We are a spacecraft research group and need a full-size engineering model of a lunar mapping spacecraft, standing engine-up on its interstage and launcher adapter.
It serves our fit, wiring and deployment trials, then stands in a museum hall, where it is still shown working.

1. Build one a year. The maker is a spacecraft workshop with the usual machining, forming, welding, casting, moulding, printing, composite and finishing suppliers, and buys tested units.
2. Height at most 3.2 m, width in use 4.6 m, dry mass 330 kg. Folded for transport it fits a 1.7 m circle.
3. It stands on 24 M8 anchors on a 1,410 mm circle.
4. Four cameras and a laser ranger look one way and stay aligned with each other. Three cameras need six filters each. All apertures can be closed.
5. Solar cells give 360 W on a 30 V bus. They follow the Sun, or a lamp in the hall. A 5 h orbit has 1.2 h of shadow; the load is 235 W in the mean and 200 W in shadow.
6. The supplied 489 N engine has six M5 threads on a 120 mm circle. Carry 130 litres of fuel and oxidiser at 17 bar, delivered in any attitude, and hydrazine thrusters for three-axis control.
7. Turn the craft about three axes without using propellant, even after one unit fails. Each unit stores 1.8 N m s.
8. The craft parts from the interstage, and that from the adapter, at 0.1 m/s or more, with nothing flying free. Joints carry 2.5 g across with 2 g of tension: 1,610 kg centred 650 mm above the lower joint, 424 kg centred 450 mm above the upper. The launcher's stage weighs 2,900 kg.
9. Reject 360 W with radiators below 310 K.
10. Every side opens with hand tools. Filling and arming are done from one side with the craft folded. One pull stops every drive.
11. On show no charge or propellant is live, and one of the folding parts stands slightly shut.

## Design

**What the joints must hold**

1. The lower joint sees 1,610 × 2.5 × 9.81 × 0.65 = 25.7 kN m. On a radius of 533 mm that is 29 N/mm; 2 g of tension adds 9, so 38 N/mm. The upper joint sees 424 × 2.5 × 9.81 × 0.45 = 4.7 kN m.

**A body that the wings can wrap round**

2. The power needs about 1,250 cells, each 40 mm square: 2.0 m². Cells fixed to the body lose, because a body 1.14 m wide and 1.15 m high shows the Sun only 1.3 m². So there are two wings, each with panels 432 and 641 mm wide and 1,219 high.
3. Stacking both panels on the side that carries the drive loses too: the stack would hide the whole radiator there, where a folded yoke hides a strip 145 mm high. The body is an octagon, 1,140 mm across flats. Hinges of 105°, 30° and 45° add up to 180° and lay the yoke on the wing face, one panel on a diagonal and the other on the next side. Two diagonals stay free, but for a strip of about 90 mm under the outer panel's edge: one for service, one for the opened sensor cover.
4. A closed shell would be lighter to join but can't be opened. Eight 6063-T6 posts carry three decks on cleats, and each side is a 13 mm aluminium sandwich on eight M5 screws. The lower deck carries the four large tanks, so its core is 48 mm against 23 in the others: (49/24)² makes it about four times as stiff.

**Turning a wing in a hall with gravity**

5. Hinge pins stand 20 mm off the drive's axis, which puts the panels' mid-plane within 1 mm of it, so an open wing is nearly balanced. With its fold 12° shut, 2.9 kg hangs 71 mm off: 2 N m, against 8 N m rated. A 0.18 N m stepper through 100:1 offers 18 N m before losses; the strain-wave set takes 24.
6. The wing's overhang puts about 48 N m on the output shaft. Two 6005 bearings, 44 mm apart, take about 1.1 kN each, far below their static rating. The 25 mm shaft bends at 31 MPa.
7. A folded wing hangs off the axis with about 2.9 × 9.81 × 0.62 + 2.6 × 9.81 × 0.44 = 29 N m, more than the drive's 12 N m peak. A plunger at 38.5 mm therefore locks fork to housing. As the wing swings open, the load on the lock rises to about 45 N m; its 6 mm pin then sees 1.2 kN, or 41 MPa in shear.
8. Torsion springs open the hinges. Motors there would add wiring at each fold, and with the pins upright the springs lift no weight. They are weak, so sprung plungers lock every open hinge. The worst case is a wing turned flat in the hall: 45 N m at the root, 2.8 kN on a pin 16 mm from the hinge, 99 MPa in hardened steel.
9. Ball-lock releases hold each stowed panel on a stud with 900 N. Each release floats 2 mm, so the stud can be tightened where the panel's seat finds it.

**Two ways to let go**

10. The round lower joint gets a clamp band on a 15° vee: bolts spread round it would all have to part together, while either of the band's two frees it. The band needs 2 × 38 × 533 × tan 15° = 11 kN. Tightening scatters by a quarter, which would leave only 9 of 12 kN; so its separation bolts are tightened to 15 kN, of which 11.3 are then left, and break at 25. A socket beside each bolt would put one away from the service side, so the far bolt's lead runs round the adapter to a socket next to the other.
11. The upper joint lies on eight feet, so one separation bolt goes through each. The worst bolt sees 2 × 4.7/(8 × 0.615) + 1.0 = 2.9 kN under a preload of 15 kN. Catchers keep the nuts and stubs; lock wire and springs keep the band's parts with the adapter.
12. Four spring pushers at each joint give 4 × 200 N × 20 mm / 2 = 8 J.

**Liquid at the outlet in any attitude**

13. Open tanks would need a settling burn, and most rubber bladders don't survive the oxidiser. Each of the four titanium tanks has a titanium diaphragm with helium under it. The 1.5 mm dome carries 1.7 × 208/(2 × 1.5) = 118 MPa, and the 2.5 mm ring between the halves at most 1.7 × 208/2.5 = 141 MPa. Tanks are fast to the lower deck and slide 2 mm in the middle one as they swell.
14. Twelve hydrazine thrusters stand on the top deck and on two pods. Each fill valve has its own thread, so a ground hose fits only its own fluid.

**Pointing**

15. Lenses and heads bolt to both faces of one 12 mm optical bench, so side panels carry no alignment. Three heads have filter wheels driven directly by small steppers.
16. Three reaction wheels stand square to each other. A fourth, tilted 54.7°, has an equal share of each axis and replaces any of them. A steel rotor of about 0.0079 kg m² at 2,600 rpm stores 2.15 N m s. Without current it would coast, so a relay on each wheel's board then drops out and shorts the motor: with 5 ohm and 0.05 N m an ampere, the speed falls by 63% every 0.0079 × 5/0.05² = 16 s.

**Heat, current and wires**

17. Heat pipes in the two equipment decks run out to radiators on both wing faces. Two plates of 0.47 × 1.065 m make 1.0 m².
18. With 52 cells in every string the wings would give 24 × 0.48 = 11.5 A, or 346 W at 30 V. Each outer panel therefore has eight strings of 45 instead of seven of 52, which makes 26 × 0.48 = 12.5 A. A 15 Ah battery covers shadow and peaks. Both reach the bus only through the turn-on plug, as does external power.
19. Except at the engine, cables pass the decks in lined holes of 34 or 50 mm. A wing's 5 mm cable runs through an 8 mm bore in the drive, with slack at each hinge.

**Making one a year**

- No tooling pays at this volume except spinning mandrels, simple forming dies, drilling jigs, and extrusion dies for the posts and large rings.
- Skins, plates and brackets: 5052-H32 and 6061-T6, cut by laser, some bent.
- Cones and dish: spun 5052-H32. Large rings: rolled 6061-T6 extrusion, butt-welded; those at the vee are trued afterwards.
- Hinges, feet, cleats: milled 6061-T6, with inside corners left to the cutter's radius.
- Drive and wheel housings: turned 6061-T6. Shafts: stainless 303 with ground bearing seats.
- Wing skins: 0.3 mm phenolic laminate, which insulates the cells from the aluminium honeycomb.
- Tanks and rigid propellant lines: titanium grade 2, welded like to like.
- Bought: engine, thrusters, valves, cameras, electronics boxes, battery, heat pipes, cores, band, separation bolts, bearings and strain-wave sets.

**Assembly and service**

1. Bond and rivet the cones to their rings, but screw on the adapter's upper one; close the band.
2. Build the lower bay with tanks, battery, posts and dish; set it on the interstage and tighten the foot bolts while the sides are open.
3. Add the middle deck with two wheels, power unit and optical bench, then the top deck with the other two wheels, and the engine.
4. Face the feed lines to the measured gap and weld them. Add thrusters, hoses and fill lines, leak-test, then wind the line heaters on.
5. Fit sides with their drives, blankets, radiators and cover.
6. Pin on yokes and panels, lock the drives, fold the wings, and set the studs.
7. For service, take off what stands on the blanket (stud, antenna, caps or radiator), peel it and take out the side's screws, and on the service side the fill valves' nuts. On a drive's side the wing comes off first, and a wire cuts the radiator from its heat pipes.

**Check against the brief**

1. One a year: met, with the processes and bought units above.
2. Height 2.84 m, span 4.13 m, stowed circle 1.51 m, against 3.2, 4.6 and 1.7: met. Mass: budget 277 kg, while the pieces add up to about 292, of 330 allowed; met on paper, to be weighed.
3. Anchors: met, 24 holes of 9 mm on a 1,410 mm circle.
4. Cameras, filters and cover: met, with three wheels of six filters and one cover over all five apertures; alignment to be tested.
5. 360 W: met on paper, 26 × 0.48 × 30 = 374 W. In the shorter strings a cell then works at 0.67 V, against 1.02 open; that they give 0.48 A there is to be tested. The amber display tape costs a fifth and comes off for power trials. Orbit: 47.4 Ah in against 39.2 out, and 8 of 15 Ah in shadow: met, with 8 Ah left for charging losses. Following the Sun or a lamp: to be tested.
6. Engine seat and thrusters: met, with six M5 screws on a 120 mm circle and twelve thrusters for the three axes. Tanks hold an estimated 149 litres; volume, 17 bar and the diaphragm's turn are to be tested.
7. Wheels: met, 2.15 N m s each against 1.8, and the fourth stands in for a failed one.
8. Speeds: √(16/1,035) = 0.12 m/s below and at least √(16/424) = 0.19 above: met by calculation. The foot bolts hold their load on paper, 2.9 kN under a preload of 15. The band isn't shown to hold: tightened a quarter too little, its bolts leave 11.3 kN against 11, and friction at the shoes lowers the tension between them. That loss must be worked out, and the preload raised or its scatter cut to cover it. The band also needs a washer under each of its nuts, which is still missing: a bare nut bears on 43 mm² of the aluminium lug, and 15,000/43 = 350 MPa makes it sink in, where a washer's 137 mm² bring that to 110. The band's bolts, with the holes for their lock wire, must then reach 2 mm further. The band's tension all round, the full load path and clean release are to be tested.
9. 0.9 × 5.67e-8 × 300⁴ × 1.0 = 413 W at 300 K, against 360 below 310 K: met by calculation for a clear view of space only. Sunlight and the Moon's infrared aren't in that sum and must be worked out for the orbit; the effect of the warm wings beside the radiators is to be tested.
10. Access: met, eight M5 screws a side. Single stop: met on paper; the reaction wheels' relays brake them from 2,600 to about 60 rpm in a minute, and friction does the rest, which is to be tested. Arming: met; the band's two launcher sockets stand side by side on the adapter, below the service side. Filling with the wings stowed: to be tested, since the outer panel's edge passes only 16 mm beside the axes of three fill valves.
11. Inert cartridges and dry tanks: met. The fold: missed as built, because its springs push it open, so the museum must prop it. It needs a bolted stay that holds it both ways, against 2.9 × 9.81 × 0.34 = 9.7 N m with the wing flat, plus 1.6 from the springs.

Trade-offs I accept:
- Stowed panels bear on their studs alone. The panels have pads, but the body has no posts for them, so a launch would need these.
- Latch holes are 0.5 mm over their pins, so an open yoke hinge can fall back about 0.9°.
- The foot ring and upper ring stay as rolled; their flatness must be measured.
- The drives have no brake, and their locks must be parked by hand before turning.
- Dry, the centre of mass lies an estimated 7 mm toward the cameras.

**Not yet in the model that follows**

- Its release waits for the wing lock's slide, the yoke latch's interlock, the fold's stay, and the preload, washers and longer bolts of the band.
- A drive's lock left parked lets a folding wing drop, a hazard I don't accept. A slide on the root fork must block the root latch until the lock is in, and hold the lock in until that latch has dropped. The yoke latch, which the slide doesn't reach, must also be in whenever the lock is parked; nothing enforces that yet, so it needs an interlock of its own.

design.py (build123d, millimetres) builds the pieces and their assembly, and ends with product, the parts list, where each made piece names the folder of its shop programs. Its other words: bodies: what moves as one, the first standing still; joins: how the copies of a body hold; joints: a tree, each at 0 in the pose drawn; stops: copies that meet at the end of a range; couples: gears, screws, belts and cables; springs: their two ends; cables: drawn only; order: each copy with the way it comes from, and how far; show: about six seconds of the product at work; yearly: how many are made in a year; spec: the ratings, loads, sizes and flows of such a product; drives: what moves each axis. Part 1 of 6:

FILE: design.py
"""Clementine lunar mapper, engineering model, on its interstage and adapter cone."""

import math
from contextlib import contextmanager
from functools import cache

from build123d import *


# ---- Adapter cone and interstage: radii, and heights above the floor
FOOT_RING_R, FOOT_RING_T, FOOT_SKIRT_TOP, SKIRT_T, BOND = 725, 6, 60, 4, 0.1
FOOT_LIP_H, FOOT_LIP_T = 16, 3
# Each cone is spun to its rings as gauges, pushed home in paste, and only then drilled through their rivet holes
ANCHOR_R, ANCHORS = 705, 24
ADAPTER_R, ADAPTER_TOP, ADAPTER_T, ADAPTER_LEAN = 680, 296, 2.5, -27
ADAPTER_RIVET_ROWS, ADAPTER_RIVETS = (22, 42), 120
FOIL_W, FOIL_FROM, FOIL_TO, FOIL_AT = 50, 56, 92, (-145, -103, -58)
CONE_STUD_D, CONE_STUD_H, CONE_STUDS = 16, 8, [(-108, 56), (-108, 225), (-85, 255)]  # angle and height
FLANGE_IN_R, RING_SCREW_R, RING_SCREWS = 490, 516, 48  # the screws stand close to the cone's wall
BACKING_T, BACKING_OUT_R, BACKINGS = 8, 526, 6  # segments that clamp the cone's flange right up to its wall
PARTING_Z, V_ROOT_R, V_TIP_R, V_TIP, V_ROOT = 316, 525, 538, 4, 7.5  # 15 degree vee of the separation joint
PILOT_R, PILOT_H, PILOT_PLAY = 502, 4, 0.4
BAND_R, BAND_H, BAND_SHOES, BAND_GAP, BAND_LUG = 548, 38, 15, 4, 20
BAND_TURN, BAND_TAPE_W, BAND_TAPES = -3, 18, (-144, -120, -108, -84)
SWITCH_R, SWITCH_AT, SWITCH_HOLE, SWITCH_BODY = 498.5, -70, 5, (18, 30, 24)  # the separation switch, over the pilot
SHELL_R, SHELL_Z, SHELL_TOP, SHELL_T, SHELL_TAPER = 518, 330, 1108, 1.5, 0.1
SHELL_LEAN = math.degrees(math.atan(SHELL_TAPER))
LOWER_SKIRT_TOP, LOWER_RIVET_Z, LOWER_RIVETS = 360, 349, 88
RING_R, RING_TOP, RING_T, RING_LIP, UPPER_SKIRT_Z, UPPER_RIVET_Z, UPPER_RIVETS = 655, 1110, 10, 28, 1035, 1056, 96
GUSSET_T, GUSSET_SPREAD = 5, 3.75  # degrees to each side of a corner
CELL, STRING_COLUMNS, STRING_ROWS, STRING_PITCH, STRING_Z, STRING_BAR = 40, 4, 13, 42, 378, 3
STRING_ENDS = (STRING_Z - STRING_BAR - 1, STRING_Z + (STRING_ROWS - 1) * STRING_PITCH + CELL + STRING_BAR + 1)
DETECTORS, DETECTOR_W, DETECTOR_H, DETECTOR_PITCH, DETECTOR_Z = 6, 40, 80, 46, 940
LEAD_HOLE_Z, LEAD_HOLE_D = 932, 8
AMPLIFIER_Z = (782, 862)
CONVERTER_Z, CONVERTER_W, CONVERTER_T = (882, 907), 51, 12
SKIRT_PORT_D, SKIRT_PORT_Z, SKIRT_PORT_AT, SKIRT_PLUG_D = 16, 1060, -135, 22
PUSHER_R, PUSHER_Z, PARTING_PLUG_AT = 579, (1064, 1104), (150, -510)

# ---- Separation: a pyrotechnic bolt in each joint of the band and in each foot of the body
PYRO_D, PYRO_NOTCH, PYRO_KEY, PYRO_THREAD = 8, 0.5, 4, 18  # the shank, the depth of the notch at which it parts, and the socket and thread at its tip
PYRO_CASE_D, PYRO_CASE_L, PYRO_PLUG_D, PYRO_TOP = 18, 36, 12, 48
FOOT_BOLT_L, BAND_BOLT_L, BAND_BOLT_R = 54, 60, BAND_R + 10
LOCK_WIRE, LOCK_WIRE_HOLE, LOCK_WIRE_AT, LOCK_WIRE_OUT = 1, 1.5, ((7, 4), (0, -55)), 8  # its holes in a band bolt, from the axis and the bearing face, and in a lug, from the bolt
EAR_W, EAR_T, EAR_SCREW_AT, EAR_SLOT, FIRING_WAY_AT, FIRING_WAY_D = 12, 4, 60, 8, 100, 8  # the ear that keeps a foot bolt on its post, and its lead's way in; heights over the foot
CATCHER_L, CATCHER_W, CATCHER_H, CATCHER_BORE, CATCHER_DEPTH, CATCHER_SCREW_U, CATCHER_GRIP = 56, 26, 14, 18, 12, 20, 8
FIRING_UNIT, FIRING_UNIT_R, FIRING_SCREW, FIRING_WAYS = (120, 60, 45), 500, (68, 20), 11
KICK_AT, KICK_Z = 45, (360, 400)  # the pushers that lift the interstage off the adapter: the first one's angle, and the heights of their pads
EYE_R, EYE_WIRE, BAND_EYE_DROP, SPRING_ANCHOR_D, SPRING_ANCHOR_H, SPRING_ANCHOR_AT = 4, 3, 18, 25, 10, (22, 245)  # degrees from the band's joint, and height
PULL_D, PULL_WIRE, HOOK_R, HOOK_LEG = 10, 1, 4, 6  # the springs that draw the band's halves off the rings
LAUNCHER_SOCKET_D, LAUNCHER_SOCKET_H, LAUNCHER_SOCKET_AT = 18, 28, ((30, 200), (42, 200))  # degrees behind the band's joint, and height

# ---- Body: "apothem" is measured square to a side, u across it, and heights from the wing axis
WING_Z, BODY_H, APOTHEM = 1780, 1150, 570
BODY_FOOT = RING_TOP - WING_Z
BODY_TOP = BODY_FOOT + BODY_H
SIDE_SKIN, SIDE_CORE, SIDE_HALF = 0.5, 12, 220
SIDE_T = SIDE_CORE + 2 * SIDE_SKIN
INSIDE = APOTHEM - SIDE_T
SIDE_SCREW_U, SIDE_SCREW_ROWS = 200, (-560, -225, 115, 450)
POST_R, POST_T, POST_U = 598, 8, 190
FOOT_W, FOOT_H, FOOT_DEPTH, FOOT_WEB, FOOT_BOLT_R, FOOT_SCREW_ROWS = 60, 34, 34, 6, 615, (9, 25)
SIDE_BOTTOM = BODY_FOOT + FOOT_H + 2
DECK_SKIN, DECK_CORE, LOWER_CORE = 1, 23, 48  # the lower deck carries all the fuel and oxidiser
DECK_ROOM = 2  # a deck skin's holes are so much wider than the inserts' threads, which lie up to 1133 apart; no screw head bears on a skin
DECK_T, LOWER_T = DECK_CORE + 2 * DECK_SKIN, LOWER_CORE + 2 * DECK_SKIN
LOWER_DECK, MIDDLE_DECK, TOP_DECK = -610, -100, BODY_TOP - DECK_T  # undersides
DECK_WAY_R, DECK_WAY_D, POD_WAY, POD_WAY_D = 520, 34, (60, 90), 50  # cable ways through the decks
DECK_PLAY, CLEAT_W, CLEAT_REACH, CLEAT_T, CLEAT_STEM, CLEAT_SCREW = 0.5, 60, 42, 10, (19, 16), (18, 24)  # each corner of a deck lies on a cleat
CLEAT_ROWS = {"Lower cleat": [LOWER_DECK - BODY_FOOT - h for h in FOOT_SCREW_ROWS], "Deck cleat": [56, 72]}  # screws under the deck; the lower ones are those of the feet
PIPE, PIPE_BEND, PIPE_PLAY, PIPE_DIAGONAL, PIPE_LEG = 12, 36, 0.2, 455, 190  # square heat pipes under the upper skins of two decks
PIPE_DECKS = {"Lower deck": (LOWER_DECK + LOWER_T, 455), "Middle deck": (MIDDLE_DECK + DECK_T, 382)}  # the deck's top, and the apothem at which its pipes cross

# ---- Blankets and what lies on them
SPACER_T, SPACER_W, BLANKET_T, BLANKET_HALF = 8, 40, 1, 230
BLANKET_IN = APOTHEM + SPACER_T
BLANKET_OUT = BLANKET_IN + BLANKET_T
FOLD_WIDTH, FOLD_STEP, HEM, CRUMPLE = 14, 16, 20, 7
TAPE_U, TAPE_T, TAPE_BEND = 214, 0.5, 12
MIRROR_T, PATCH_W, PATCH_H, PATCH_AT, PATCH_TAPE = 0.8, 248, 214, 238, 8
DISC_D, DISC_RISE, DISC_AT = 215, 12, -363
APERTURE_PLATE = [(-212, 150), (212, 10), (212, 436), (-125, 436), (-212, 365)]
APERTURE_TAPE, ANTENNA_TAPE = 14, 4
STUD_D, STUD_STEM, STUD_FACE, STUD_U = 56, 30, 611.1, 14
ANTENNA_D, ANTENNA_FACE, ANTENNA_AT, ANTENNA_PATCH, ANTENNA_TURN = 130, 590, -185, (64, 48, 3), 35
SMA_D, SMA_L, SOCKET_ROOM = 6.35, 8, 16  # the SMA socket on a patch's back, and its room in the disc
TRACKER_AT, TRACKER_D, TRACKER_SCREW_R = 290, 100, 62
RADIATOR_HALF, RADIATOR_BOTTOM, RADIATOR_IN, RADIATOR_T = 235, -585, 593, 2
LOOP_D, LOOP_FOOT, LOOP_U, LOOP_BOTTOM, LOOP_TOP, LOOP_BEND, LOOP_TIP = 19, (30, 2), 125, -478, 395, 57, (6, 14)
NOSE_PLATE, RADIATOR_VENTS = (104, 75), (-330, -300, 205, 235)
BUMPER_U = 203.2
STUD_WAY, CATCH_D, CATCH_STROKE, SERVICE_SIDE = 16.5, 6, 11, 5  # a stud is set to its seat in this hole
STUD_CONE, SEAT_SINK, TOMMY_D, TOMMY_DEPTH, TOMMY_AT = 3, 14, 5, 8, 595
RELEASE_D, RELEASE_FLANGE, RELEASE_FLANGE_T, RELEASE_FLOAT, CAGE_W, CAGE_T = 28, 36, 5, 2, 54, 8
RADIATOR_POST_D = 20
ARMING_PLUG_AT, UMBILICAL_AT = (130, 0), (72, 0)  # u and height in the service side
# Folds of the blankets: from u, height to u, height, and how far each stands out
LEFT_FOLDS = [(-40, 445, 185, 380, 17), (-145, 455, -120, 350, 15), (-95, 445, -80, 360, 13), (-50, 420, 0, 360, 11), (-205, 360, -140, 300, 13), (135, 345, 205, 330, 12), (140, 300, 205, 230, 14), (-205, 200, -140, 110, 14),
              (-110, 110, -50, -40, 15), (60, 105, -25, -150, 14), (125, 110, 70, -120, 13), (195, 150, 165, -120, 11), (-170, 70, -200, -80, 11), (-185, -70, -70, -290, 20), (-205, -160, -130, -330, 16), (85, -110, -20, -250, 17),
              (165, -110, 55, -255, 19), (205, -200, 110, -310, 14), (-200, -400, 50, -590, 20), (-200, -490, -20, -620, 17), (-70, -480, 180, -625, 19), (85, -450, 190, -600, 15), (130, -360, 205, -510, 16), (-195, -570, -120, -660, 13), (-40, -640, 190, -650, 12)]
SENSOR_FOLDS = [(-170, 110, -200, -140, 11), (-130, 90, -80, -100, 10), (25, -10, 100, -170, 16), (70, 20, 205, -180, 18), (100, -90, 205, -380, 20), (100, -220, 50, -360, 13), (-70, -260, -50, -380, 12), (140, -330, 205, -460, 14),
                (110, -440, 205, -500, 15), (-200, -570, -20, -620, 18), (50, -650, 170, -540, 19), (-170, -635, 20, -660, 12), (-190, -180, -170, -520, 11), (-120, -420, 60, -520, 9), (-110, -120, -130, -330, 9), (-205, 420, -130, 475, 12)]
RIGHT_FOLDS = [(-190, -10, 150, -150, 15), (20, -170, 200, -260, 17), (-180, -120, -140, -480, 13), (-100, -260, 120, -470, 16), (60, -330, 200, -560, 13), (-190, -520, 40, -630, 17), (30, -650, 190, -570, 14), (-160, 450, 170, 462, 8)]
REAR_FOLDS = [(190, -30, -20, -100, 10), (100, -260, -120, -470, 12), (190, -520, -40, -630, 10)]
TOP_FOLDS = [(330, -120, 540, -190, 12), (340, 130, 500, 260, 12), (-170, 340, -250, 500, 12)]
FLAP_FOLDS = [(-100, 60, 10, -10, 17), (110, 70, -30, -25, 20), (-105, -30, 100, -65, 15), (-60, 100, 90, 85, 10)]

# ---- Propulsion
TANK_R, TANK_T, TANK_POLE_R, TANK_NECK_D, TANK_CIRCLE, TANK_BAR = 207, 1.5, 36, 40, 310, 17
GIRTH_H, GIRTH_T = 20, 2.5  # the ring between a tank's halves
TANK_FLOAT = 2  # each tank is fast to the lower deck, and slides in the middle one as it swells
TANK_SEAT = (MIDDLE_DECK - LOWER_DECK - LOWER_T - TANK_FLOAT) / 2
TANK_Z = LOWER_DECK + LOWER_T + TANK_SEAT
TANK_POLE = GIRTH_H / 2 + math.sqrt(TANK_R**2 - TANK_POLE_R**2)
DIAPHRAGM_T, DIAPHRAGM_ROLL, DIAPHRAGM_SKIRT, DIAPHRAGM_GAP = 0.5, 5, 6, 3  # the gap at its pole leaves the helium a way under it
BOSS_THREAD, BOSS_END, LINE_D, LINE_WALL, LINE_BEND, LINE_LEVEL, PORT_R = 20, 292, 6.35, 0.7, 19, 324, 75  # quarter-inch tube
HELIUM_D, HYDRAZINE_D, HYDRAZINE_Y, HYDRAZINE_SCREW_R = 196, 280, 300, 152
VALVE_SCREW_R, FEED_X, FEED_FROM, FEED_TO = 58, 22, 50, 400
FEED_LOOP, FEED_LOOP_AT, FEED_TRIM = 70, (160, 290), 4  # reach and heights of a feed line's loop, and the stock on each of its ends
HELIUM_WALL, HELIUM_STUB, REGULATOR_LEG = 1.2, 28, 46  # the wall of the tubes at 310 bar; lengths under the deck
# Fill lines: the apothems where they begin and end, and u and height of their valves in the service side
HELIUM_FROM, HELIUM_JOG, HYDRAZINE_FROM, FILL_TO = 45, (75, 205), 350, INSIDE - 50
FILL_STUB_U, FILL_LEVEL, OXIDISER_JOG = 32, 90, (300, 418)
FILLS = {"Fuel": (-FILL_STUB_U, FILL_LEVEL), "Oxidiser": (150, FILL_LEVEL), "Pressurant": (-130, 13), "Hydrazine": (-130, 133), "Helium": (-130, -140)}
HYDRAZINE_FILLS = [FILLS["Pressurant"], FILLS["Hydrazine"]]
# Each fluid has its own AS4395 flare end, so that no ground hose fits a wrong valve: sixteenths of an inch, and threads an inch
FLARES = {"Fuel": (8, 20), "Oxidiser": (9, 18), "Pressurant": (6, 24), "Hydrazine": (7, 20), "Helium": (5, 24)}
FLARE_THREAD, FLARE_NOSE, FLARE_ANGLE, FILL_CAP = (24, 38), 2, 37, (29, 43)  # from the inner skin
MANIFOLD_R, MANIFOLD_H, MANIFOLD_PORTS, NIPPLE, TRANSITION_L = 30, 30, 12, 20, 30
HOSE_D, HOSE_WAYS, HOSE_LIFT, HOSE_CLAMP = 4, (-12, -4, 4, 12), 16, (36, 12, 22)
HOSE_CLAMPS = [(200, 140, 0), (200, -130, 0), (200, -390, 0), (135, -470, -75), (-150, 140, 0), (-150, -120, 0), (-60, 425, 180)]  # x, y and angle under the top deck
HEATER_T, HEATER_LAP, HEATER_BELT, THERMOSTAT_D, THERMOSTAT_H = 0.5, 20, (22, 34), 12, 7  # a tape laps over the stubs; a belt lies between two latitudes
JUNCTION_AT, JUNCTION_BODY, JUNCTION_WAYS = (0, -130), (72, 20, 15), 12
CONE_TOP_R, CONE_R, CONE_FLANGE_R, CONE_H, CONE_T, CONE_SCREW_R = 78, 192, 228, 140, 2.5, 214
ENGINE_SCREW_R, ENGINE_H, BELL_R = 60, 440, 136
ENGINE_STUB = BODY_TOP + CONE_H - FEED_TO - 100  # from its valves down to the feed lines
BELL = [(14, 100), (46, 140), (74, 192), (102, 282), (122, 365), (BELL_R, ENGINE_H)]
WRAP_R, WRAP_TOP_R, WRAP_H, WRAP_SEAM = 288, 130, 378, 0.25  # the halves meet in a slight ridge
VENT_D, VENT_R, VENT_TOP, VENT_BEND, VENT_TAIL = 8, 258, 372, 16, 90
POD_W, POD_H, POD_DEPTH, POD_FOOT, POD_FOOT_FROM, POD_T, POD_BEND = 232, 186, 136, 28, 34, 2, 3
POD_JET_D, POD_JET_AT, POD_JET_IN, POD_TOP_JET = 16.5, 160, 90, (24, 50)
POD_SCREWS = [(side * (POD_W / 2 + 17), depth) for side in (-1, 1) for depth in (50, 118)]
FLAP_DROP = 42
SNAP_D, POD_SNAPS, WRAP_SNAPS = 9, [(68, 62), (68, 126), (15, 57), (15, 164)], [(4 / 8, 30), (6 / 8, 40), (7 / 8, 50), (0.97, 70)]  # depth and height; share of the height and angle
AXIAL_JET_R, SPARE_JET_AT = 360, 57  # four jets and a spare pair

# ---- Dish, hidden in the interstage
DISH_R, DISH_FLAT_R, DISH_HOLE_R, DISH_DEPTH, DISH_T, DISH_POST_R, DISH_POST_L, FEED_FOOT_T = 533.5, 130, 72, 135, 1, 110, 111, 4
FOCAL_LENGTH = (DISH_R**2 - DISH_FLAT_R**2) / (4 * DISH_DEPTH)
DISH_FOCUS = FOCAL_LENGTH - DISH_FLAT_R**2 / (4 * FOCAL_LENGTH)  # from the hub

# ---- Cameras: u and height of the line of sight, barrel, head diameter and length, the way to its filter wheel
CAMERAS = {"High-resolution": (-102, 240, 168, 90, 150, -1), "Ultraviolet": (72, 136, 108, 90, 110, -1), "Near-infrared": (158, 220, 58, 90, 210, 1), "Long-wave": (104, 348, 148, 110, 190, 0), "Laser": (-110, 385, 54, 70, 130, 0)}
BARREL_END, BENCH_FACE, BENCH_T = 584, 400, 12
BENCH_OUTLINE = [(-165, -70), (165, -70), (165, 95), (265, 150), (265, 290), (170, 450), (-170, 450), (-210, 310), (-210, 165), (-165, 95)]
BENCH_WINDOWS = [(-110, 60, 70, 120), (70, 20, 130, 70), (0, 320, 90, 110)]
BENCH_MOUNTS, ANGLE_LEG, ANGLE_T, ANGLE_W, ANGLE_HOLE = ((-120, -1), (120, -1), (-22, 1)), 50, 6, 50, (13, 32)
SIGHT_D, LENS_FLANGE_R, LENS_FLANGE_T, LENS_SCREW_R, HEAD_FLANGE_T, HEAD_DOWEL = 25, 35, 10, 27, 8, (30, 54)  # lens and head have pilots in one bore
HEAD_SLOT = 6  # a head's dowel stands in a slot that points at the pilot, and so only clocks it
BENCH_PIPE = (-50, 260, 110)  # u and top of its leg, and the end of its foot
FILTER_D, FILTER_R, FILTER_WHEEL_D, FILTER_WHEEL_T = 25, 36, 104, 3
FILTER_BOX, FILTER_BOX_T, FILTER_ROOM, FILTER_SCREW = 124, 16, 9, 52
NEMA8, NEMA8_HOLES, NEMA8_PILOT, NEMA8_SHAFT = 20, 16, 15, 4

# ---- Sensor cover, which lies open on the right front side
COVER_AXIS_R, COVER_BOTTOM, COVER_TOP, COVER_W, COVER_T, COVER_BAR, COVER_SWING = 643, 35, 432, 460, 1.5, 10, 225
COVER_SCREW_ROWS, COVER_BORE, EYE_T, EYE_FOOT_ROWS, COVER_LEAD_AT = (40, 150, 250, 360), 16, 16, (23, 35), -60
EYE_SEAT, COVER_PIN_SEAT = 16.05, 5.05
COVER_PATCH = (108, 400, 30, 356)
COVER_SHUT = COVER_AXIS_R * math.cos(math.pi / 8) - COVER_BAR / 2 - COVER_T  # the apothem of its inner face
COVER_CATCH_AT, COVER_SWITCH_AT, COVER_NOSE_D, MAGNET_D, MAGNET_T = (-165, 150), (-165, 345), 12, 6, 3  # u and height
COVER_SKIRT_FROM, COVER_SKIRT_W, COVER_SKIRT_T = 40, 6, 7
STRIKER_D, STRIKER_T, STRIKER_BORE, STRIKER_HOLE, STRIKER_FLOAT = 16, 1.5, 6.1, 9, 0.3

# ---- Wing drive: stations are apothems
NOSE_D, NOSE_END, DRIVE_FLANGE_R, DRIVE_SCREW_R = 90, 630, 66, 57
OUTER_BEARING, INNER_BEARING, SPLINE_SEAT, DRIVE_SPLIT = 609, 565, 545, 535
FORK_SEAT, FORK_T, FORK_SCREW_R, FORK_WAY_D = 632, 8, 22, 12
SPLINE_D, SPLINE_T, SPLINE_SCREW_R, CUP_SCREW_R, CASE_SCREW_R, RATIO = 60, 7, 27, 9, 39, 100  # strain-wave set of size 17
STATOR_D, STATOR_SEAT, STATOR_L, FRONT_BEARING, REAR_BEARING, CAP_SEAT, CAP_END = 60, 520, 20, 526, 487, 492, 484
GUARD_D, GUARD_WALL, GUARD_FROM, GUARD_TO, POT_SCREW_R, MOTOR_LEAD_R = 9, 0.5, 468, 580, 23, 24.5
CUP_PILOT, CUP_ROOM, RETAINER_D, ROTOR_FLOAT = 12, 45, 48.4, 0.8  # the flexspline's bore, and the room that its maker asks round it

# ---- Wing: x runs outward from a hinge pin, y along the pin, z toward the back of the panels
PANEL_H, INBOARD_W, OUTBOARD_W, PANEL_SKIN, PANEL_CORE = 1219, 432, 641, 0.3, 12
PANEL_T = PANEL_CORE + 2 * PANEL_SKIN
PANEL_ROOM = 1.5  # a wing skin's holes are so much wider than the inserts' threads; doublers and seats cover them
ROOT_PIN, PIN_OFFSET, YOKE_L, ROOT_EDGE, FOLD_EDGE, FOLD_HINGE_Y = 664, 20, 241, 45, 20, 448
FOLD_PIN = ROOT_EDGE + INBOARD_W + FOLD_EDGE
ROOT_STOW, YOKE_STOW, FOLD_STOW, LEFT_FOLD_POSE = 105, 30, 45, 12
PANEL_BACK, DOUBLER_T, LUG_TOP, LUG_END, LUG_T, THROAT, CUTTER_R = -13, 1, 8, 8, 8, 17, 3.5
LEAF_BACK = PANEL_BACK + DOUBLER_T
PIN_D, BUSH_D, BUSH_FLANGE, END_PLAY = 6, 8, 1, 0.2
WIRE, COIL_D, COIL_PITCH, SPRING_LEG, FOLD_TURNS, YOKE_TURNS, ARBOR_D, ARBOR_WALL = 2.4, 12, 2.7, 23, 13, 22, 8.5, 1.2
ARBOR_PLAY, FOLD_PRELOAD, YOKE_PRELOAD = 0.3, 60, 90  # preloads in degrees
COLLAR_D, COLLAR_WALL, COLLAR_L, COLLAR_AT = 12, 1.7, 16.5, 31.5  # on both sides of a yoke spring, which they leave 1 of float
LEAF_FLOOR = -(COIL_D + WIRE) / 2
FOLD_LUG, ROOT_LUG, FOLD_TONGUE, ROOT_TONGUE = 30, 48.8, 20, 33
FOLD_FORK = FOLD_LUG + LUG_T + BUSH_FLANGE + END_PLAY
YOKE_FORK = ROOT_LUG + LUG_T + BUSH_FLANGE + END_PLAY
PIN_THREAD, PIN_PLAY, LATCH_PLAY = 5, 0.15, 0.5
LATCHES = {"Yoke": (16, 6, 10, 14), "Fold": (14, 5, 8, LUG_T), "Drive": (38.5, 6, 10, FORK_T)}  # distance from the axis, plunger's pin and stroke, its thread, the wall it sits in
LOCK_HOLE, LOCK_DEPTH = 6.2, 6  # in the drive's nose
FOLD_SCREWS, ROOT_SCREWS = [(20, -46), (20, 46), (94, 0)], [(24, -55), (24, 55), (102, 0)]  # from the panel's edge
YOKE_HALF, YOKE_TOP, YOKE_SKIN, YOKE_SKIN_FROM, YOKE_BAR, YOKE_RIVET_PITCH = 72.5, 7, 1, 14, (28, 40), 16.5
YOKE_CORNER_R, YOKE_CORNER_RIVET = 40, 47
OPENING_D, OPENING_AT = 195, (230, 185)
INBOARD_SEAT, OUTBOARD_SEAT, SEAT_BORE = 215.7, 230.2, CATCH_D + 0.2  # stowed, each seat lies on its stud
SEAT_R, SEAT_T, CUP_D, CUP_BORE, PAD_D, PAD_Y, INSERT_D, INSERT_IN = 34, 6, 45, 10, 34, 290, 14, 13
INBOARD_PADS, OUTBOARD_PADS, DARK_PAD, SUN_SENSOR_AT = (100, 332), (100, 405), (380, 450), 610
SUN_SENSOR_W, SUN_SENSOR_L, SUN_EAVES, SUN_RIDGE = 40, 34, 6, 15
SUN_CELL_TILT = 60  # each way about the drive's axis
PLUG_IN, JUMPER_Y = 14, -350
JUMPER_LEG, JUMPER_SLANT = (13, 45), 20  # from its plugs the jumper runs along the fold, and crosses it in an arch that opens by 18 as the wing stows
CELL_PITCH, CELL_ROWS, CELL_T, STRIP_W = (41.2, 42.6), 28, 0.6, 22
SUN_LEAD_X, SUN_LEAD_Y = 8, -8 * CELL_PITCH[1]  # the sun sensors' lead crosses the inboard panel between two rows of cells, and follows its margin
INBOARD_STRIPS, OUTBOARD_STRIPS, STRIP_END, STRIP_LENGTHS = (5, 77), (7, 85), 568, (1136, 465, 245)
OUTBOARD_STRINGS = (8, 45)  # strings, and the cells in each; all other strings have 52

# ---- Reaction wheel, from its base
WHEEL_D, WHEEL_IN_D, WHEEL_BASE_T, WHEEL_SPLIT, WHEEL_FLANGE, WHEEL_TIE_R, WHEEL_FOOT = 190, 172, 4, 34, 40.5, 91.5, 80
RIM_D, RIM_IN_D, RIM_BOTTOM, WEB_SEAT, WEB_T, WEB_SCREW_R = 166, 146, 42, 68, 3, 11
LOWER_RACE, UPPER_RACE, WHEEL_STATOR_SEAT, WHEEL_STATOR_D, WHEEL_STATOR_L = 37, 80, 48, 50, 14
WHEEL_BOARD_D, WHEEL_BOARD_SCREW_R, WHEEL_BOARD_Z, WHEEL_PLUG_Z, WHEEL_LEAD_R, WHEEL_LEAD_D = 130, 57, 9, 19, 18, 10  # the motor's plug passes the lead hole endwise
BALANCE_R, BALANCE_HOLES, BALANCE_DEPTH = 78, 12, 8
STAND_T, STAND_BEND, STAND_W, STAND_FOOT, STAND_WHEEL, STAND_WINDOW, SKEW = 5, 8, 216, 110, 112, 110, 54.7
STAND_SCREW_ROWS, STAND_SCREW_Y, CHEEK_Y, CHEEK_FOOT, CHEEK_LEG = (24, 98), 80, 100, 106, 180

# ---- Electronics
BOX_L, BOX_W, BOX_FOOT, BOX_SCREW, LOWER_BOX_R, UPPER_BOX_R, COMPUTER_R = 190, 110, 5, (104, 40), 478, 450, 468
BOX_HEIGHTS = {"Sensor power unit": 130, "Data handling unit": 175, "Housekeeping computer": 170, "Attitude interface": 140, "Transponder": 150, "Recorder": 135}
BATTERY_D, BATTERY_H, BATTERY_R, BATTERY_SCREW = 130, 430, 468, 56
TRAY_H, TRAY_WALL, TRAY_FLOOR, TRAY_SCREW, TRAY_NOTCH, TRAY_PLUGS, LID_T = 28, 3, 2, (88, 48), 42, (-48, 0, 48), 2
BOARD_L, BOARD_W, BOARD_T, BOARD_Z, BOARD_SCREW = 156, 102, 1.6, 8, (72, 26)
GYRO_D, GYRO_H, GYRO_AT, GYRO_SCREW_R = 88, 85, (66, -285), 52

BEARING_FITS, BOND_PLAY = {"6005": 0.01, "6802": 0.01, "608": 0.005}, 0.04  # on the diameter: ground bearing seats of class k5 to m5, and seats for retaining compound
PITCH = {2: 0.4, 3: 0.5, 4: 0.7, 5: 0.8, 6: 1, 8: 1.25, 12: 1.75}
SINK = {4: 9}
EDGE_BREAK = 0.3  # the chamfer on the cut edges of outside plates
CLEAR = {2: 2.4, 3: 3.4, 4: 4.5, 5: 5.5, 6: 6.6, 8: 9, 12: 13, 24: 25}
STANDING, HANGING = (Align.CENTER, Align.CENTER, Align.MIN), (Align.CENTER, Align.CENTER, Align.MAX)
UP, DOWN, HERE, FLIP = (0, 0, 1), (0, 0, -1), Location(), Rot(180, 0, 0)
TAN = math.tan(math.pi / 8)


# ---- Frames and features


def side(k):
    """Side k of the body, counted anticlockwise from the sensor side: x across, y up from the wing axis, z outward."""
    return Pos(0, 0, WING_Z) * Rot(0, 0, 45 * k) * Rot(90, 0, 0)


def corner(k):
    return side(k + 0.5)


def polar(r, angle):
    return r * math.cos(math.radians(angle)), r * math.sin(math.radians(angle))


def circle_of(r, count, start=0):
    return [polar(r, start + 360 * k / count) for k in range(count)]


def corners_of(x, y):
    return [(x, y), (-x, y), (-x, -y), (x, -y)]


def mirrored(half):
    """A closed outline from its half at positive y."""
    return half + [(x, -y) for x, y in half[::-1] if y]


def above(points, z=0):
    return [Pos(x, y, z) for x, y in points]


def below(points, z=0):
    return [Pos(x, y, z) * FLIP for x, y in points]


def shell_radius(z):
    return SHELL_R + (z - SHELL_Z) * SHELL_TAPER


def adapter_radius(z):
    return ADAPTER_R + (z - FOOT_RING_T) * math.tan(math.radians(ADAPTER_LEAN))


def on_cone(r, z, lean, count, out=0, start=0):
    """Places round a cone, each with z along the outward normal."""
    return [Rot(0, 0, start + 360 * k / count) * Pos(r, 0, z) * Rot(0, 90 + lean, 0) * Pos(0, 0, out) for k in range(count)]


def turned(*outline, arc=360, mode=Mode.ADD):
    """Revolves an outline of (radius, z) about Z; a third number chamfers that corner."""
    points = []
    for k, (r, z, *chamfer_size) in enumerate(outline):
        here, beside = Vector(r, z), (outline[k - 1], outline[(k + 1) % len(outline)])
        points += [here + (Vector(*p[:2]) - here).normalized() * chamfer_size[0] for p in beside] if chamfer_size else [here]
    with BuildSketch(Plane.XZ) as section:
        Polygon(*points, align=None)
    revolve(section.sketch, Axis.Z, arc, mode=mode)


def slab(outline, z0, z1, inside=0, outside=0, mode=Mode.ADD):
    """Extrudes an outline from z0 to z1, with radii in its hollow and on its proud corners."""
    turn = lambda a, b, c: (b[0] - a[0]) * (c[1] - b[1]) - (b[1] - a[1]) * (c[0] - b[0])
    if sum(turn((0, 0), a, b) for a, b in zip(outline, outline[1:] + outline[:1])) < 0:
        outline = outline[::-1]
    with BuildSketch(Plane.XY.offset(z0)) as plan:
        Polygon(*outline, align=None)
        for radius, sign in ((inside, -1), (outside, 1)):
            picked = [Vector(p) for k, p in enumerate(outline) if sign * turn(outline[k - 1], p, outline[(k + 1) % len(outline)]) > 0]
            if radius and picked:
                fillet([v for v in plan.vertices() if any((Vector(v.X, v.Y) - p).length < 1e-4 for p in picked)], radius)
    extrude(plan.sketch, z1 - z0, dir=(0, 0, 1), mode=mode)


def drill(spots, d, depth):
    with Locations(*spots):
        Cylinder(d / 2, depth, align=HANGING, mode=Mode.SUBTRACT)


def blind(spots, d, depth):
    """Holes that end in the drill's point."""
    drill(spots, d, depth)
    with Locations(*[spot * Pos(0, 0, -depth) for spot in spots]):
        Cone(0, d / 2, 0.3 * d, align=HANGING, mode=Mode.SUBTRACT)


def tap(spots, d, depth):
    """Blind tapped holes: the thread, and three pitches of the tapping drill under it."""
    drill(spots, d, depth)
    blind(spots, d - PITCH[d], depth + 3 * PITCH[d])


def countersink(spots, d):
    with Locations(*spots):
        Cone(0, d / 2, d / 2, align=HANGING, mode=Mode.SUBTRACT)


def pierce(holes, z0, z1):
    """Holes (x, y, diameter) from z0 to z1."""
    for d in sorted({hole[2] for hole in holes}):
        drill(above([hole[:2] for hole in holes if hole[2] == d], z1), d, z1 - z0)


def sized(points, d):
    return [(x, y, d) for x, y in points]


def plate(outline, thickness, holes=(), radius=0, windows=()):
    with BuildPart() as part:
        slab(outline, 0, thickness, radius, radius)
        pierce(holes, 0, thickness)
        for window in windows:
            slab(window, 0, thickness, outside=2, mode=Mode.SUBTRACT)
    return part.part


def sleeve(bore, outside, z0, z1, edge=0):
    broken = (edge,) if edge else ()
    with BuildPart() as part:
        turned(*[(d / 2, z, *(broken if d else ())) for d, z in ((bore, z0), (outside, z0), (outside, z1), (bore, z1))])
    return part.part


def spun(line, thickness, outward):
    """A shell of revolution whose inside follows the line."""
    with BuildPart() as part:
        with BuildSketch(Plane.XZ):
            add(Face(line.offset_2d(thickness, side=outward, closed=True)))
        revolve(axis=Axis.Z)
    return part.part


def turned_between(*lines):
    """A shell of revolution between the lines of its two faces."""
    ends = [sorted((line @ 0, line @ 1), key=lambda p: p.X) for line in lines]
    with BuildPart() as part:
        with BuildSketch(Plane.XZ):
            with BuildLine():
                add(list(lines))
                for pair in zip(*ends):
                    Line(*pair)
            make_face()
        revolve(axis=Axis.Z)
    return part.part


def bent_tube(path, d, wall=0):
    with BuildPart() as part:
        with BuildSketch(Plane(path @ 0, z_dir=path % 0)):
            Circle(d / 2)
            if wall:
                Circle(d / 2 - wall, mode=Mode.SUBTRACT)
        sweep(path=path, is_frenet=False)
    return part.part


def square_pipe(*paths, width=PIPE):
    """Each path lies in a plane, and is given with that plane's normal."""
    with BuildPart() as pipe:
        for path, normal in paths:
            with BuildSketch(Plane(path @ 0, x_dir=normal, z_dir=path % 0)):
                Rectangle(PIPE, width)
            sweep(path=path, is_frenet=False)
    return pipe.part


def tapped_in(points, d, z0, z1, pitch=None):
    return [{"male": False, "d": d, "pitch": pitch or PITCH[d], "from": [x, y, z0], "to": [x, y, z1]} for x, y in points]


def threaded(d, z0, z1, pitch=None):
    return [{"male": True, "d": d, "pitch": pitch or PITCH[d], "from": [0, 0, z0], "to": [0, 0, z1]}]


# ---- Standard parts

CAP_HEAD = {2: (3.8, 1.5), 3: (5.5, 2.5), 4: (7, 3), 5: (8.5, 4), 6: (10, 5), 8: (13, 6)}  # head, key
BUTTON_HEAD = {3: (5.7, 1.65, 2), 4: (7.6, 2.2, 2.5), 5: (9.5, 2.75, 3)}  # head, height, key
NUTS = {8: (13, 6.8), 16: (24, 8), 20: (30, 10)}  # across flats, height
WASHER_D, WASHER_T = (8.4, 16), 1.6  # ISO 7089 M8
BEARINGS = {"6005": (25, 32, 40, 47, 12), "6802": (15, 17.9, 21, 24, 5), "608": (8, 12.5, 17.5, 22, 7), "625": (5, 8.5, 12.5, 16, 5)}  # the two rings, width


def hexagon(across, z0, z1, mode=Mode.ADD):
    slab(circle_of(across / math.sqrt(3), 6), z0, z1, mode=mode)


def make_cap_screw(d, length):
    head, key = CAP_HEAD[d]
    with BuildPart() as screw:
        turned((0, -length), (d / 2, -length, 0.12 * d), (d / 2, 0), (head / 2, 0), (head / 2, d, 0.1 * d), (0, d))
        hexagon(key, 0.45 * d, d, Mode.SUBTRACT)
    return screw.part


def make_button_screw(d, length):
    head, height, key = BUTTON_HEAD[d]
    with BuildPart() as screw:
        turned((0, -length), (d / 2, -length, 0.12 * d), (d / 2, 0), (head / 2, 0), (head / 2, 0.15 * height), (0.42 * head, 0.5 * height), (0.22 * head, height), (0, height))
        hexagon(key, 0.4 * height, height, Mode.SUBTRACT)
    return screw.part


def make_sunk_screw(d, length):
    with BuildPart() as screw:
        turned((0, -length), (d / 2, -length, 0.1 * d), (d / 2, -0.62 * d), (1.12 * d, 0), (0, 0))
        hexagon(0.625 * d, -0.44 * d, 0, Mode.SUBTRACT)
    return screw.part


def make_dowel(d, length):
    return sleeve(0, d, 0, length, 0.1 * d)


def make_set_screw(d, length):
    with BuildPart() as screw:
        turned((0, -length), (d / 2, -length, 0.12 * d), (d / 2, 0), (0, 0))
        hexagon(d / 2, -0.4 * length, 0, Mode.SUBTRACT)
    return screw.part


def make_nut(d):
    across, height = NUTS[d]
    with BuildPart() as nut:
        hexagon(across, 0, height)
        pierce([(0, 0, d)], 0, height)
    return nut.part


def make_lock_nut():
    with BuildPart() as nut:
        hexagon(13, 0, 6.8)
        turned((0, 6.8), (6.1, 6.8), (5.2, 9.2), (0, 9.2))
        pierce([(0, 0, 8)], 0, 9.2)
    return nut.part


def make_washer():
    return sleeve(*WASHER_D, 0, WASHER_T)


def make_dome_nut():
    with BuildPart() as nut:
        hexagon(8, 0, 4)
        turned((0, 4), (3.8, 4), (3.8, 6.2), (3.3, 8.1), (1.9, 9.5), (0, 10))
        pierce([(0, 0, PIN_THREAD)], 0, 6)
    return nut.part


def make_grommet(hole, wall):
    """A flanged bush that lines a cable way; z = 0 is the face that it lies on."""
    with BuildPart() as grommet:
        turned((hole / 2 - 1.5, -wall - 1, 0.5), (hole / 2 - 0.1, -wall - 1), (hole / 2 - 0.1, 0), (hole / 2 + 3, 0), (hole / 2 + 3, 1.5), (hole / 2 - 1.5, 1.5, 0.8))
    return grommet.part


def make_rivet(d, grip):
    with BuildPart() as rivet:
        turned((0, -grip - 0.6 * d), (0.45 * d, -grip - 0.6 * d), (0.875 * d, -grip), (d / 2, -grip), (d / 2, 0), (0.875 * d, 0), (0.45 * d, 0.6 * d), (0, 0.6 * d))
    return rivet.part


def raceway(r, width):
    return [(r, 0.4 * width), (r - 0.4, 0.4 * width), (r - 0.4, 0.6 * width), (r, 0.6 * width)]


def make_inner_ring(bearing):
    bore, shoulder, _, _, width = BEARINGS[bearing]
    with BuildPart() as ring:
        turned((bore / 2, 0, 0.3), (shoulder / 2, 0), *raceway(shoulder / 2, width), (shoulder / 2, width), (bore / 2, width, 0.3))
    return ring.part


def make_outer_ring(bearing):
    """With the room of the balls and shields."""
    _, shoulder, land, outside, width = BEARINGS[bearing]
    with BuildPart() as ring:
        turned((shoulder / 2 + 0.02, 0.3), (land / 2, 0.3), (land / 2, 0), (outside / 2, 0, 0.3), (outside / 2, width, 0.3), (land / 2, width), (land / 2, width - 0.3), (shoulder / 2 + 0.02, width - 0.3),
               *raceway(shoulder / 2 + 0.02, width)[::-1])
    return ring.part


# ---- Adapter cone and interstage

ADAPTER_SLANT, SHELL_SLANT = 1 / math.cos(math.radians(ADAPTER_LEAN)), 1 / math.cos(math.radians(SHELL_LEAN))
SHELL_GRIP, ADAPTER_GRIP = SHELL_T + BOND + SKIRT_T, ADAPTER_T + BOND + SKIRT_T
ADAPTER_RIVET_SPOTS = [spot for row, z in enumerate(ADAPTER_RIVET_ROWS) for spot in on_cone(adapter_radius(z), z, ADAPTER_LEAN, ADAPTER_RIVETS, start=(row + 0.5) * 180 / ADAPTER_RIVETS)]
LOWER_RIVET_SPOTS = on_cone(shell_radius(LOWER_RIVET_Z), LOWER_RIVET_Z, SHELL_LEAN, LOWER_RIVETS, BOND + SKIRT_T, 180 / LOWER_RIVETS)
UPPER_RIVET_SPOTS = on_cone(shell_radius(UPPER_RIVET_Z), UPPER_RIVET_Z, SHELL_LEAN, UPPER_RIVETS, BOND + SKIRT_T, 180 / UPPER_RIVETS)
LEAD_HOLE_SPOT = on_cone(shell_radius(LEAD_HOLE_Z), LEAD_HOLE_Z, SHELL_LEAN, 1, start=-90)[0]
SKIRT_PORT_SPOT = on_cone(shell_radius(SKIRT_PORT_Z), SKIRT_PORT_Z, SHELL_LEAN, 1, BOND + SKIRT_T, SKIRT_PORT_AT)[0]
SWITCH_SPOT = Rot(0, 0, SWITCH_AT) * Pos(SWITCH_R, 0, SHELL_Z + SHELL_T)
RING_SCREW_POINTS = circle_of(RING_SCREW_R, RING_SCREWS, 180 / RING_SCREWS)
BACKING_HOLES = RING_SCREW_POINTS[: RING_SCREWS // BACKINGS]
KICK_PLACES = [Rot(0, 0, KICK_AT + 90 * k) for k in range(4)]
PLUNGER_SPOTS = [SWITCH_SPOT] + [at * Pos(SWITCH_R, 0, SHELL_Z + SHELL_T) for at in KICK_PLACES]
FOOT_BOLT_SPOTS = [Rot(0, 0, 22.5 + 45 * k) * Pos(0, -FOOT_BOLT_R, RING_TOP) for k in range(8)]  # y points at the post
CATCHER_SCREWS = [(way * CATCHER_SCREW_U, 0) for way in (-1, 1)]
CATCHER_SPOTS = [at * spot for at in FOOT_BOLT_SPOTS for spot in above(CATCHER_SCREWS)]


def skirt(z, outer):
    """A point of a ring's skirt, which is bonded over the interstage shell."""
    return shell_radius(z) + (BOND + outer * SKIRT_T) * SHELL_SLANT, z


def lining(z, inner):
    """A point of the foot ring's skirt, which is bonded into the adapter cone."""
    return adapter_radius(z) - (ADAPTER_T + BOND + inner * SKIRT_T) * ADAPTER_SLANT, z

FOOT_LIP = [(FOOT_RING_R, FOOT_LIP_H), (FOOT_RING_R - FOOT_LIP_T, FOOT_LIP_H), (FOOT_RING_R - FOOT_LIP_T, FOOT_RING_T)]
FOOT_RING = [(lining(FOOT_RING_T, 1)[0], 0), (FOOT_RING_R, 0), *FOOT_LIP, lining(FOOT_RING_T, 0), lining(FOOT_SKIRT_TOP, 0), lining(FOOT_SKIRT_TOP, 1), lining(FOOT_RING_T, 1)]
ADAPTER_RING = [(PILOT_R - 6, ADAPTER_TOP), (V_ROOT_R, ADAPTER_TOP), (V_ROOT_R, PARTING_Z - V_ROOT), (V_TIP_R, PARTING_Z - V_TIP), (V_TIP_R, PARTING_Z), (PILOT_R, PARTING_Z), (PILOT_R - 1, PARTING_Z + PILOT_H), (PILOT_R - 6, PARTING_Z + PILOT_H)]
LOWER_RING = [(PILOT_R + PILOT_PLAY, PARTING_Z), (V_TIP_R, PARTING_Z), (V_TIP_R, PARTING_Z + V_TIP), (V_ROOT_R, PARTING_Z + V_ROOT), skirt(SHELL_Z + 6, 1), skirt(LOWER_SKIRT_TOP, 1), skirt(LOWER_SKIRT_TOP, 0), skirt(SHELL_Z, 0), (PILOT_R + PILOT_PLAY, SHELL_Z)]
UPPER_RING = [skirt(UPPER_SKIRT_Z, 0), skirt(UPPER_SKIRT_Z, 1), skirt(RING_TOP - RING_T, 1), (RING_R - 5, RING_TOP - RING_T), (RING_R - 5, RING_TOP - RING_LIP), (RING_R, RING_TOP - RING_LIP), (RING_R, RING_TOP), skirt(RING_TOP, 0)]


def make_foot_ring():
    with BuildPart() as ring:
        turned(*FOOT_RING)
        drill(ADAPTER_RIVET_SPOTS, 4.1, ADAPTER_GRIP + 1)
        drill(above(circle_of(ANCHOR_R, ANCHORS), FOOT_RING_T), CLEAR[8], FOOT_RING_T)
    return ring.part


def adapter_line():
    inner = lambda z: (adapter_radius(z) - ADAPTER_T * ADAPTER_SLANT, z)
    return Wire(FilletPolyline((FLANGE_IN_R, ADAPTER_TOP - ADAPTER_T), inner(ADAPTER_TOP - ADAPTER_T), inner(FOOT_RING_T + 0.5), radius=6).edges())


def make_adapter_cone():
    shell = spun(adapter_line(), ADAPTER_T, Side.LEFT)
    with BuildPart() as cone:
        add(shell)
        drill([spot * Pos(0, 0, 1) for spot in ADAPTER_RIVET_SPOTS], 4.1, ADAPTER_T + 2)
        drill(above(RING_SCREW_POINTS, ADAPTER_TOP), CLEAR[6], ADAPTER_T)
    return cone.part


def make_adapter_ring():
    with BuildPart() as ring:
        turned(*ADAPTER_RING)
        drill(above(RING_SCREW_POINTS, PARTING_Z), 6, PARTING_Z - ADAPTER_TOP)
    return ring.part


def make_backing_segment():
    """Under the cone's flange"""
    with BuildPart() as segment:
        turned((FLANGE_IN_R, 0), (BACKING_OUT_R, 0), (BACKING_OUT_R, BACKING_T), (FLANGE_IN_R, BACKING_T), arc=360 / BACKINGS - 0.5)
        pierce(sized(BACKING_HOLES, CLEAR[6]), 0, BACKING_T)
    return segment.part


def make_lower_ring():
    with BuildPart() as ring:
        turned(*LOWER_RING)
        drill([spot * Pos(0, 0, 1) for spot in LOWER_RIVET_SPOTS], 4.1, SKIRT_T + 2)
    return ring.part


def shell_line():
    inner = lambda z: (shell_radius(z) - SHELL_T * SHELL_SLANT, z)
    return Wire(FilletPolyline((FLANGE_IN_R, SHELL_Z + SHELL_T), inner(SHELL_Z + SHELL_T), inner(SHELL_TOP), radius=6).edges())


def make_interstage_shell():
    shell = spun(shell_line(), SHELL_T, Side.RIGHT)
    with BuildPart() as cone:
        add(shell)
        drill(LOWER_RIVET_SPOTS + UPPER_RIVET_SPOTS, 4.1, SHELL_GRIP + 1)
        drill([LEAD_HOLE_SPOT * Pos(0, 0, 1)], LEAD_HOLE_D, SHELL_T + 2)
        drill([SKIRT_PORT_SPOT], SKIRT_PORT_D, SHELL_GRIP + 1)
        drill(PLUNGER_SPOTS, SWITCH_HOLE, SHELL_T)
    return cone.part


def make_lead_grommet():
    """Buttoned into the hole for the interstage's leads"""
    r = LEAD_HOLE_D / 2
    with BuildPart() as grommet:
        turned((r - 0.8, 1, 0.5), (r + 1.5, 1, 0.5), (r + 1.5, 0), (r, 0), (r, -SHELL_T), (r + 1.5, -SHELL_T), (r + 1.5, -SHELL_T - 1, 0.5), (r - 0.8, -SHELL_T - 1, 0.5))
    return grommet.part


def make_upper_ring():
    with BuildPart() as ring:
        turned(*UPPER_RING)
        drill([spot * Pos(0, 0, 1) for spot in UPPER_RIVET_SPOTS], 4.1, SKIRT_T + 2)
        drill([SKIRT_PORT_SPOT * Pos(0, 0, 1)], SKIRT_PORT_D, SKIRT_T + 2)
        drill(FOOT_BOLT_SPOTS, CLEAR[PYRO_D], RING_T)
        drill(CATCHER_SPOTS, 4, RING_T)
    return ring.part


def make_skirt_plug():
    stem = SKIRT_PORT_D / 2 - 0.05
    with BuildPart() as plug:
        turned((0, -SHELL_GRIP - 2), (stem, -SHELL_GRIP - 2, 1), (stem, 0), (SKIRT_PLUG_D / 2, 0), (SKIRT_PLUG_D / 2, 2, 1), (0, 2))
    return plug.part


def make_gusset():
    """x from the skirt's root under the flange, y up."""
    root, reach, drop = skirt(RING_TOP - RING_T, 1)[0], RING_R - 5.3, RING_TOP - RING_T - UPPER_SKIRT_Z - 5
    return plate([(0.1, 0), (0.1 - drop * SHELL_TAPER, -drop), (4 - drop * SHELL_TAPER, -drop), (reach - root, RING_T - RING_LIP + 2), (reach - root, 0)], GUSSET_T)


def from_joint(end, angle, z):
    """On the adapter cone, in the frame of a band's half, so many degrees from that half's end at +x or -x."""
    return on_cone(adapter_radius(z), z - PARTING_Z, ADAPTER_LEAN, 1, start=90 - end * (90 - angle))[0]


def band_pull(end):
    """The eye under a band's lug and that of its anchor; each lies in its xy plane, with x toward the other."""
    anchor = from_joint(end, *SPRING_ANCHOR_AT)
    near, far = Vector(end * BAND_BOLT_R, (BAND_GAP + BAND_LUG) / 2, -BAND_EYE_DROP), (anchor * Pos(0, 0, SPRING_ANCHOR_H)).position
    return Plane(near, x_dir=far - near, z_dir=(far - near).cross(Vector(UP))), Plane(far, x_dir=near - far, z_dir=(near - far).cross(far - anchor.position))


def make_clamp_band():
    """One half, with its vee shoes, their screw heads, and a lug with a spring's eye at each end; z = 0 is the parting plane."""
    slope = (V_ROOT - V_TIP) / (V_TIP_R - V_ROOT_R)
    with BuildPart() as band:
        turned(*mirrored([(V_TIP_R + 2, V_TIP - 2 * slope), (V_ROOT_R + 4, V_ROOT - 4 * slope), (V_ROOT_R + 4, BAND_H / 2), (BAND_R, BAND_H / 2)]), arc=180)
        Box(4 * BAND_R, BAND_GAP, 2 * BAND_H, mode=Mode.SUBTRACT)
        with Locations(*[(x * (BAND_R + 9), (BAND_GAP + BAND_LUG) / 2) for x in (-1, 1)]):
            Box(24, BAND_LUG, 26)
        drill([Pos(x * BAND_BOLT_R, 0, 0) * Rot(90, 0, 0) for x in (-1, 1)], CLEAR[PYRO_D], 2 * BAND_LUG)
        pierce([(x * (BAND_BOLT_R + LOCK_WIRE_OUT), (BAND_GAP + BAND_LUG) / 2, LOCK_WIRE_HOLE) for x in (-1, 1)], -BAND_H / 2, BAND_H / 2)
        with Locations(*[band_pull(x)[0] for x in (-1, 1)]):
            Torus(EYE_R, EYE_WIRE / 2)
        with Locations(*on_cone(BAND_R - 1, 0, 0, 2 * BAND_SHOES, start=90 / BAND_SHOES)[:BAND_SHOES]):
            Cylinder(5, 4, align=STANDING)
    return band.part


def tile(z0, z1, width, under, over, radius=shell_radius):
    """A patch that follows the interstage shell or the adapter cone, centred on +x."""
    arc = math.degrees(width / radius((z0 + z1) / 2))
    with BuildPart() as patch:
        turned(*[(radius(z) + lift, z) for z, lift in ((z0, under), (z0, over), (z1, over), (z1, under))], arc=arc)
    return patch.part.rotate(Axis.Z, -arc / 2)


def make_foil_patch():
    return tile(FOIL_FROM, FOIL_TO, FOIL_W, BOND, 0.5, adapter_radius)


def make_cone_stud():
    with BuildPart() as stud:
        turned((0, 0), (CONE_STUD_D / 2, 0), (CONE_STUD_D / 2, 1), (2.5, 2), (2.5, CONE_STUD_H, 0.5), (0, CONE_STUD_H))
    return stud.part


def make_band_tape():
    return tile(-BAND_H / 2, BAND_H / 2, BAND_TAPE_W, BOND, TAPE_T, lambda z: BAND_R)


def make_cell_string():
    top = STRING_Z + STRING_ROWS * STRING_PITCH
    step = math.degrees(STRING_PITCH / shell_radius((STRING_Z + top) / 2))
    backing = tile(*STRING_ENDS, STRING_COLUMNS * STRING_PITCH + 4, BOND, 0.6)
    bars = [tile(z, z + STRING_BAR, math.radians(STRING_COLUMNS * step) * shell_radius(z), 0.4, 1.2) for z in (STRING_ENDS[0], STRING_ENDS[1] - STRING_BAR)]
    column = [tile(z, z + CELL, CELL * shell_radius(z + CELL / 2) / shell_radius((STRING_Z + top) / 2), 0.4, 1.2) for z in range(STRING_Z, top, STRING_PITCH)]
    with BuildPart() as string:
        add([backing, *bars] + [cell.rotate(Axis.Z, (k - (STRING_COLUMNS - 1) / 2) * step) for k in range(STRING_COLUMNS) for cell in column])
    return string.part


def make_particle_detector():
    frame, window = tile(DETECTOR_Z - 2, DETECTOR_Z + DETECTOR_H + 2, DETECTOR_W + 4, BOND, 3), tile(DETECTOR_Z, DETECTOR_Z + DETECTOR_H, DETECTOR_W, 2.4, 4)
    with BuildPart() as detector:
        add(frame)
        add(window, mode=Mode.SUBTRACT)
    return detector.part


def make_detector_box():
    """On the inside of the shell"""
    return tile(*AMPLIFIER_Z, 110, -32, -SHELL_T * SHELL_SLANT - BOND)


def make_string_converter():
    """Between the string and the amplifier, whose supply it holds at 30 V"""
    wall = SHELL_T * SHELL_SLANT + BOND
    return tile(*CONVERTER_Z, CONVERTER_W, -wall - CONVERTER_T, -wall)


def make_separation_switch():
    """On the shell's flange; the adapter ring's pilot keeps its plunger pressed in until the band is parted"""
    with BuildPart() as switch:
        Box(*SWITCH_BODY, align=STANDING)
        Cylinder(SWITCH_HOLE / 2 - 0.5, SHELL_Z + SHELL_T - PARTING_Z - PILOT_H, align=HANGING)
    return switch.part


def make_pusher():
    """A spring cartridge on a pad that is bonded into the shell; its plunger is pressed in by a lower cleat, and pushes the body off"""
    (z0, z1), tip = PUSHER_Z, WING_Z + LOWER_DECK - cleat_height("Lower cleat")
    pad = tile(z0, z1, 40, -14, -SHELL_T * SHELL_SLANT - BOND)
    with BuildPart() as pusher:
        add(pad)
        with Locations((PUSHER_R, 0, z0)):
            Cylinder(7, z1 - z0, align=STANDING)
            Cylinder(4, tip - z0, align=STANDING)
    return pusher.part


def make_adapter_pusher():
    """The same cartridge upside down; its plunger passes the shell's flange and stands on the adapter ring's pilot"""
    (z0, z1), floor = KICK_Z, SHELL_Z + SHELL_T
    pad = tile(z0, z1, 40, -6, -SHELL_T * SHELL_SLANT - BOND)
    with BuildPart() as pusher:
        add(pad)
        slab(mirrored([(SWITCH_R, 4), (shell_radius(z0) - 1.8, 4)]), z0, z1)
        with Locations((SWITCH_R, 0, floor)):
            Cylinder(7, z1 - floor, align=STANDING)
            Cylinder(SWITCH_HOLE / 2 - 0.5, floor - PARTING_Z - PILOT_H, align=HANGING)
    return pusher.part


def separation_bolt(length, grip):
    """Fired, the cartridge in its sealed case drives a piston down the shank, which parts at the notch. A key in the tip keeps the nut's torque
    off that notch. z = 0 is the bearing face; the inside is left out"""
    r, case, plug = PYRO_D / 2, PYRO_CASE_D / 2, PYRO_PLUG_D / 2
    notch = [(r, -grip - PYRO_NOTCH), (r - PYRO_NOTCH, -grip), (r, PYRO_NOTCH - grip)]
    turned((0, -length), (r, -length, 0.8), *notch, (r, 0), (case, 0), (case, PYRO_CASE_L, 1), (plug, PYRO_CASE_L), (plug, PYRO_TOP, 0.5), (0, PYRO_TOP))
    hexagon(PYRO_KEY, -length, 3 - length, Mode.SUBTRACT)


def make_foot_separation_bolt():
    """Parts in the plane between foot and ring. Its case stands behind the corner tape, and its ear keeps that on the post"""
    post = FOOT_BOLT_R - POST_R
    with BuildPart() as bolt:
        separation_bolt(FOOT_BOLT_L, FOOT_H)
        slab([(x, post / 2 + y) for x, y in corners_of(EAR_W / 2, post / 2)], EAR_T, PYRO_CASE_L - EAR_T)
        slab([(x, post - EAR_T / 2 + y) for x, y in corners_of(EAR_W / 2, EAR_T / 2)], EAR_T, EAR_SCREW_AT + EAR_SLOT)
        with BuildSketch(Plane.XZ.offset(-post)):
            with Locations((0, EAR_SCREW_AT)):
                SlotOverall(EAR_SLOT, CLEAR[5], rotation=90)
        extrude(amount=EAR_T, mode=Mode.SUBTRACT)
    return bolt.part
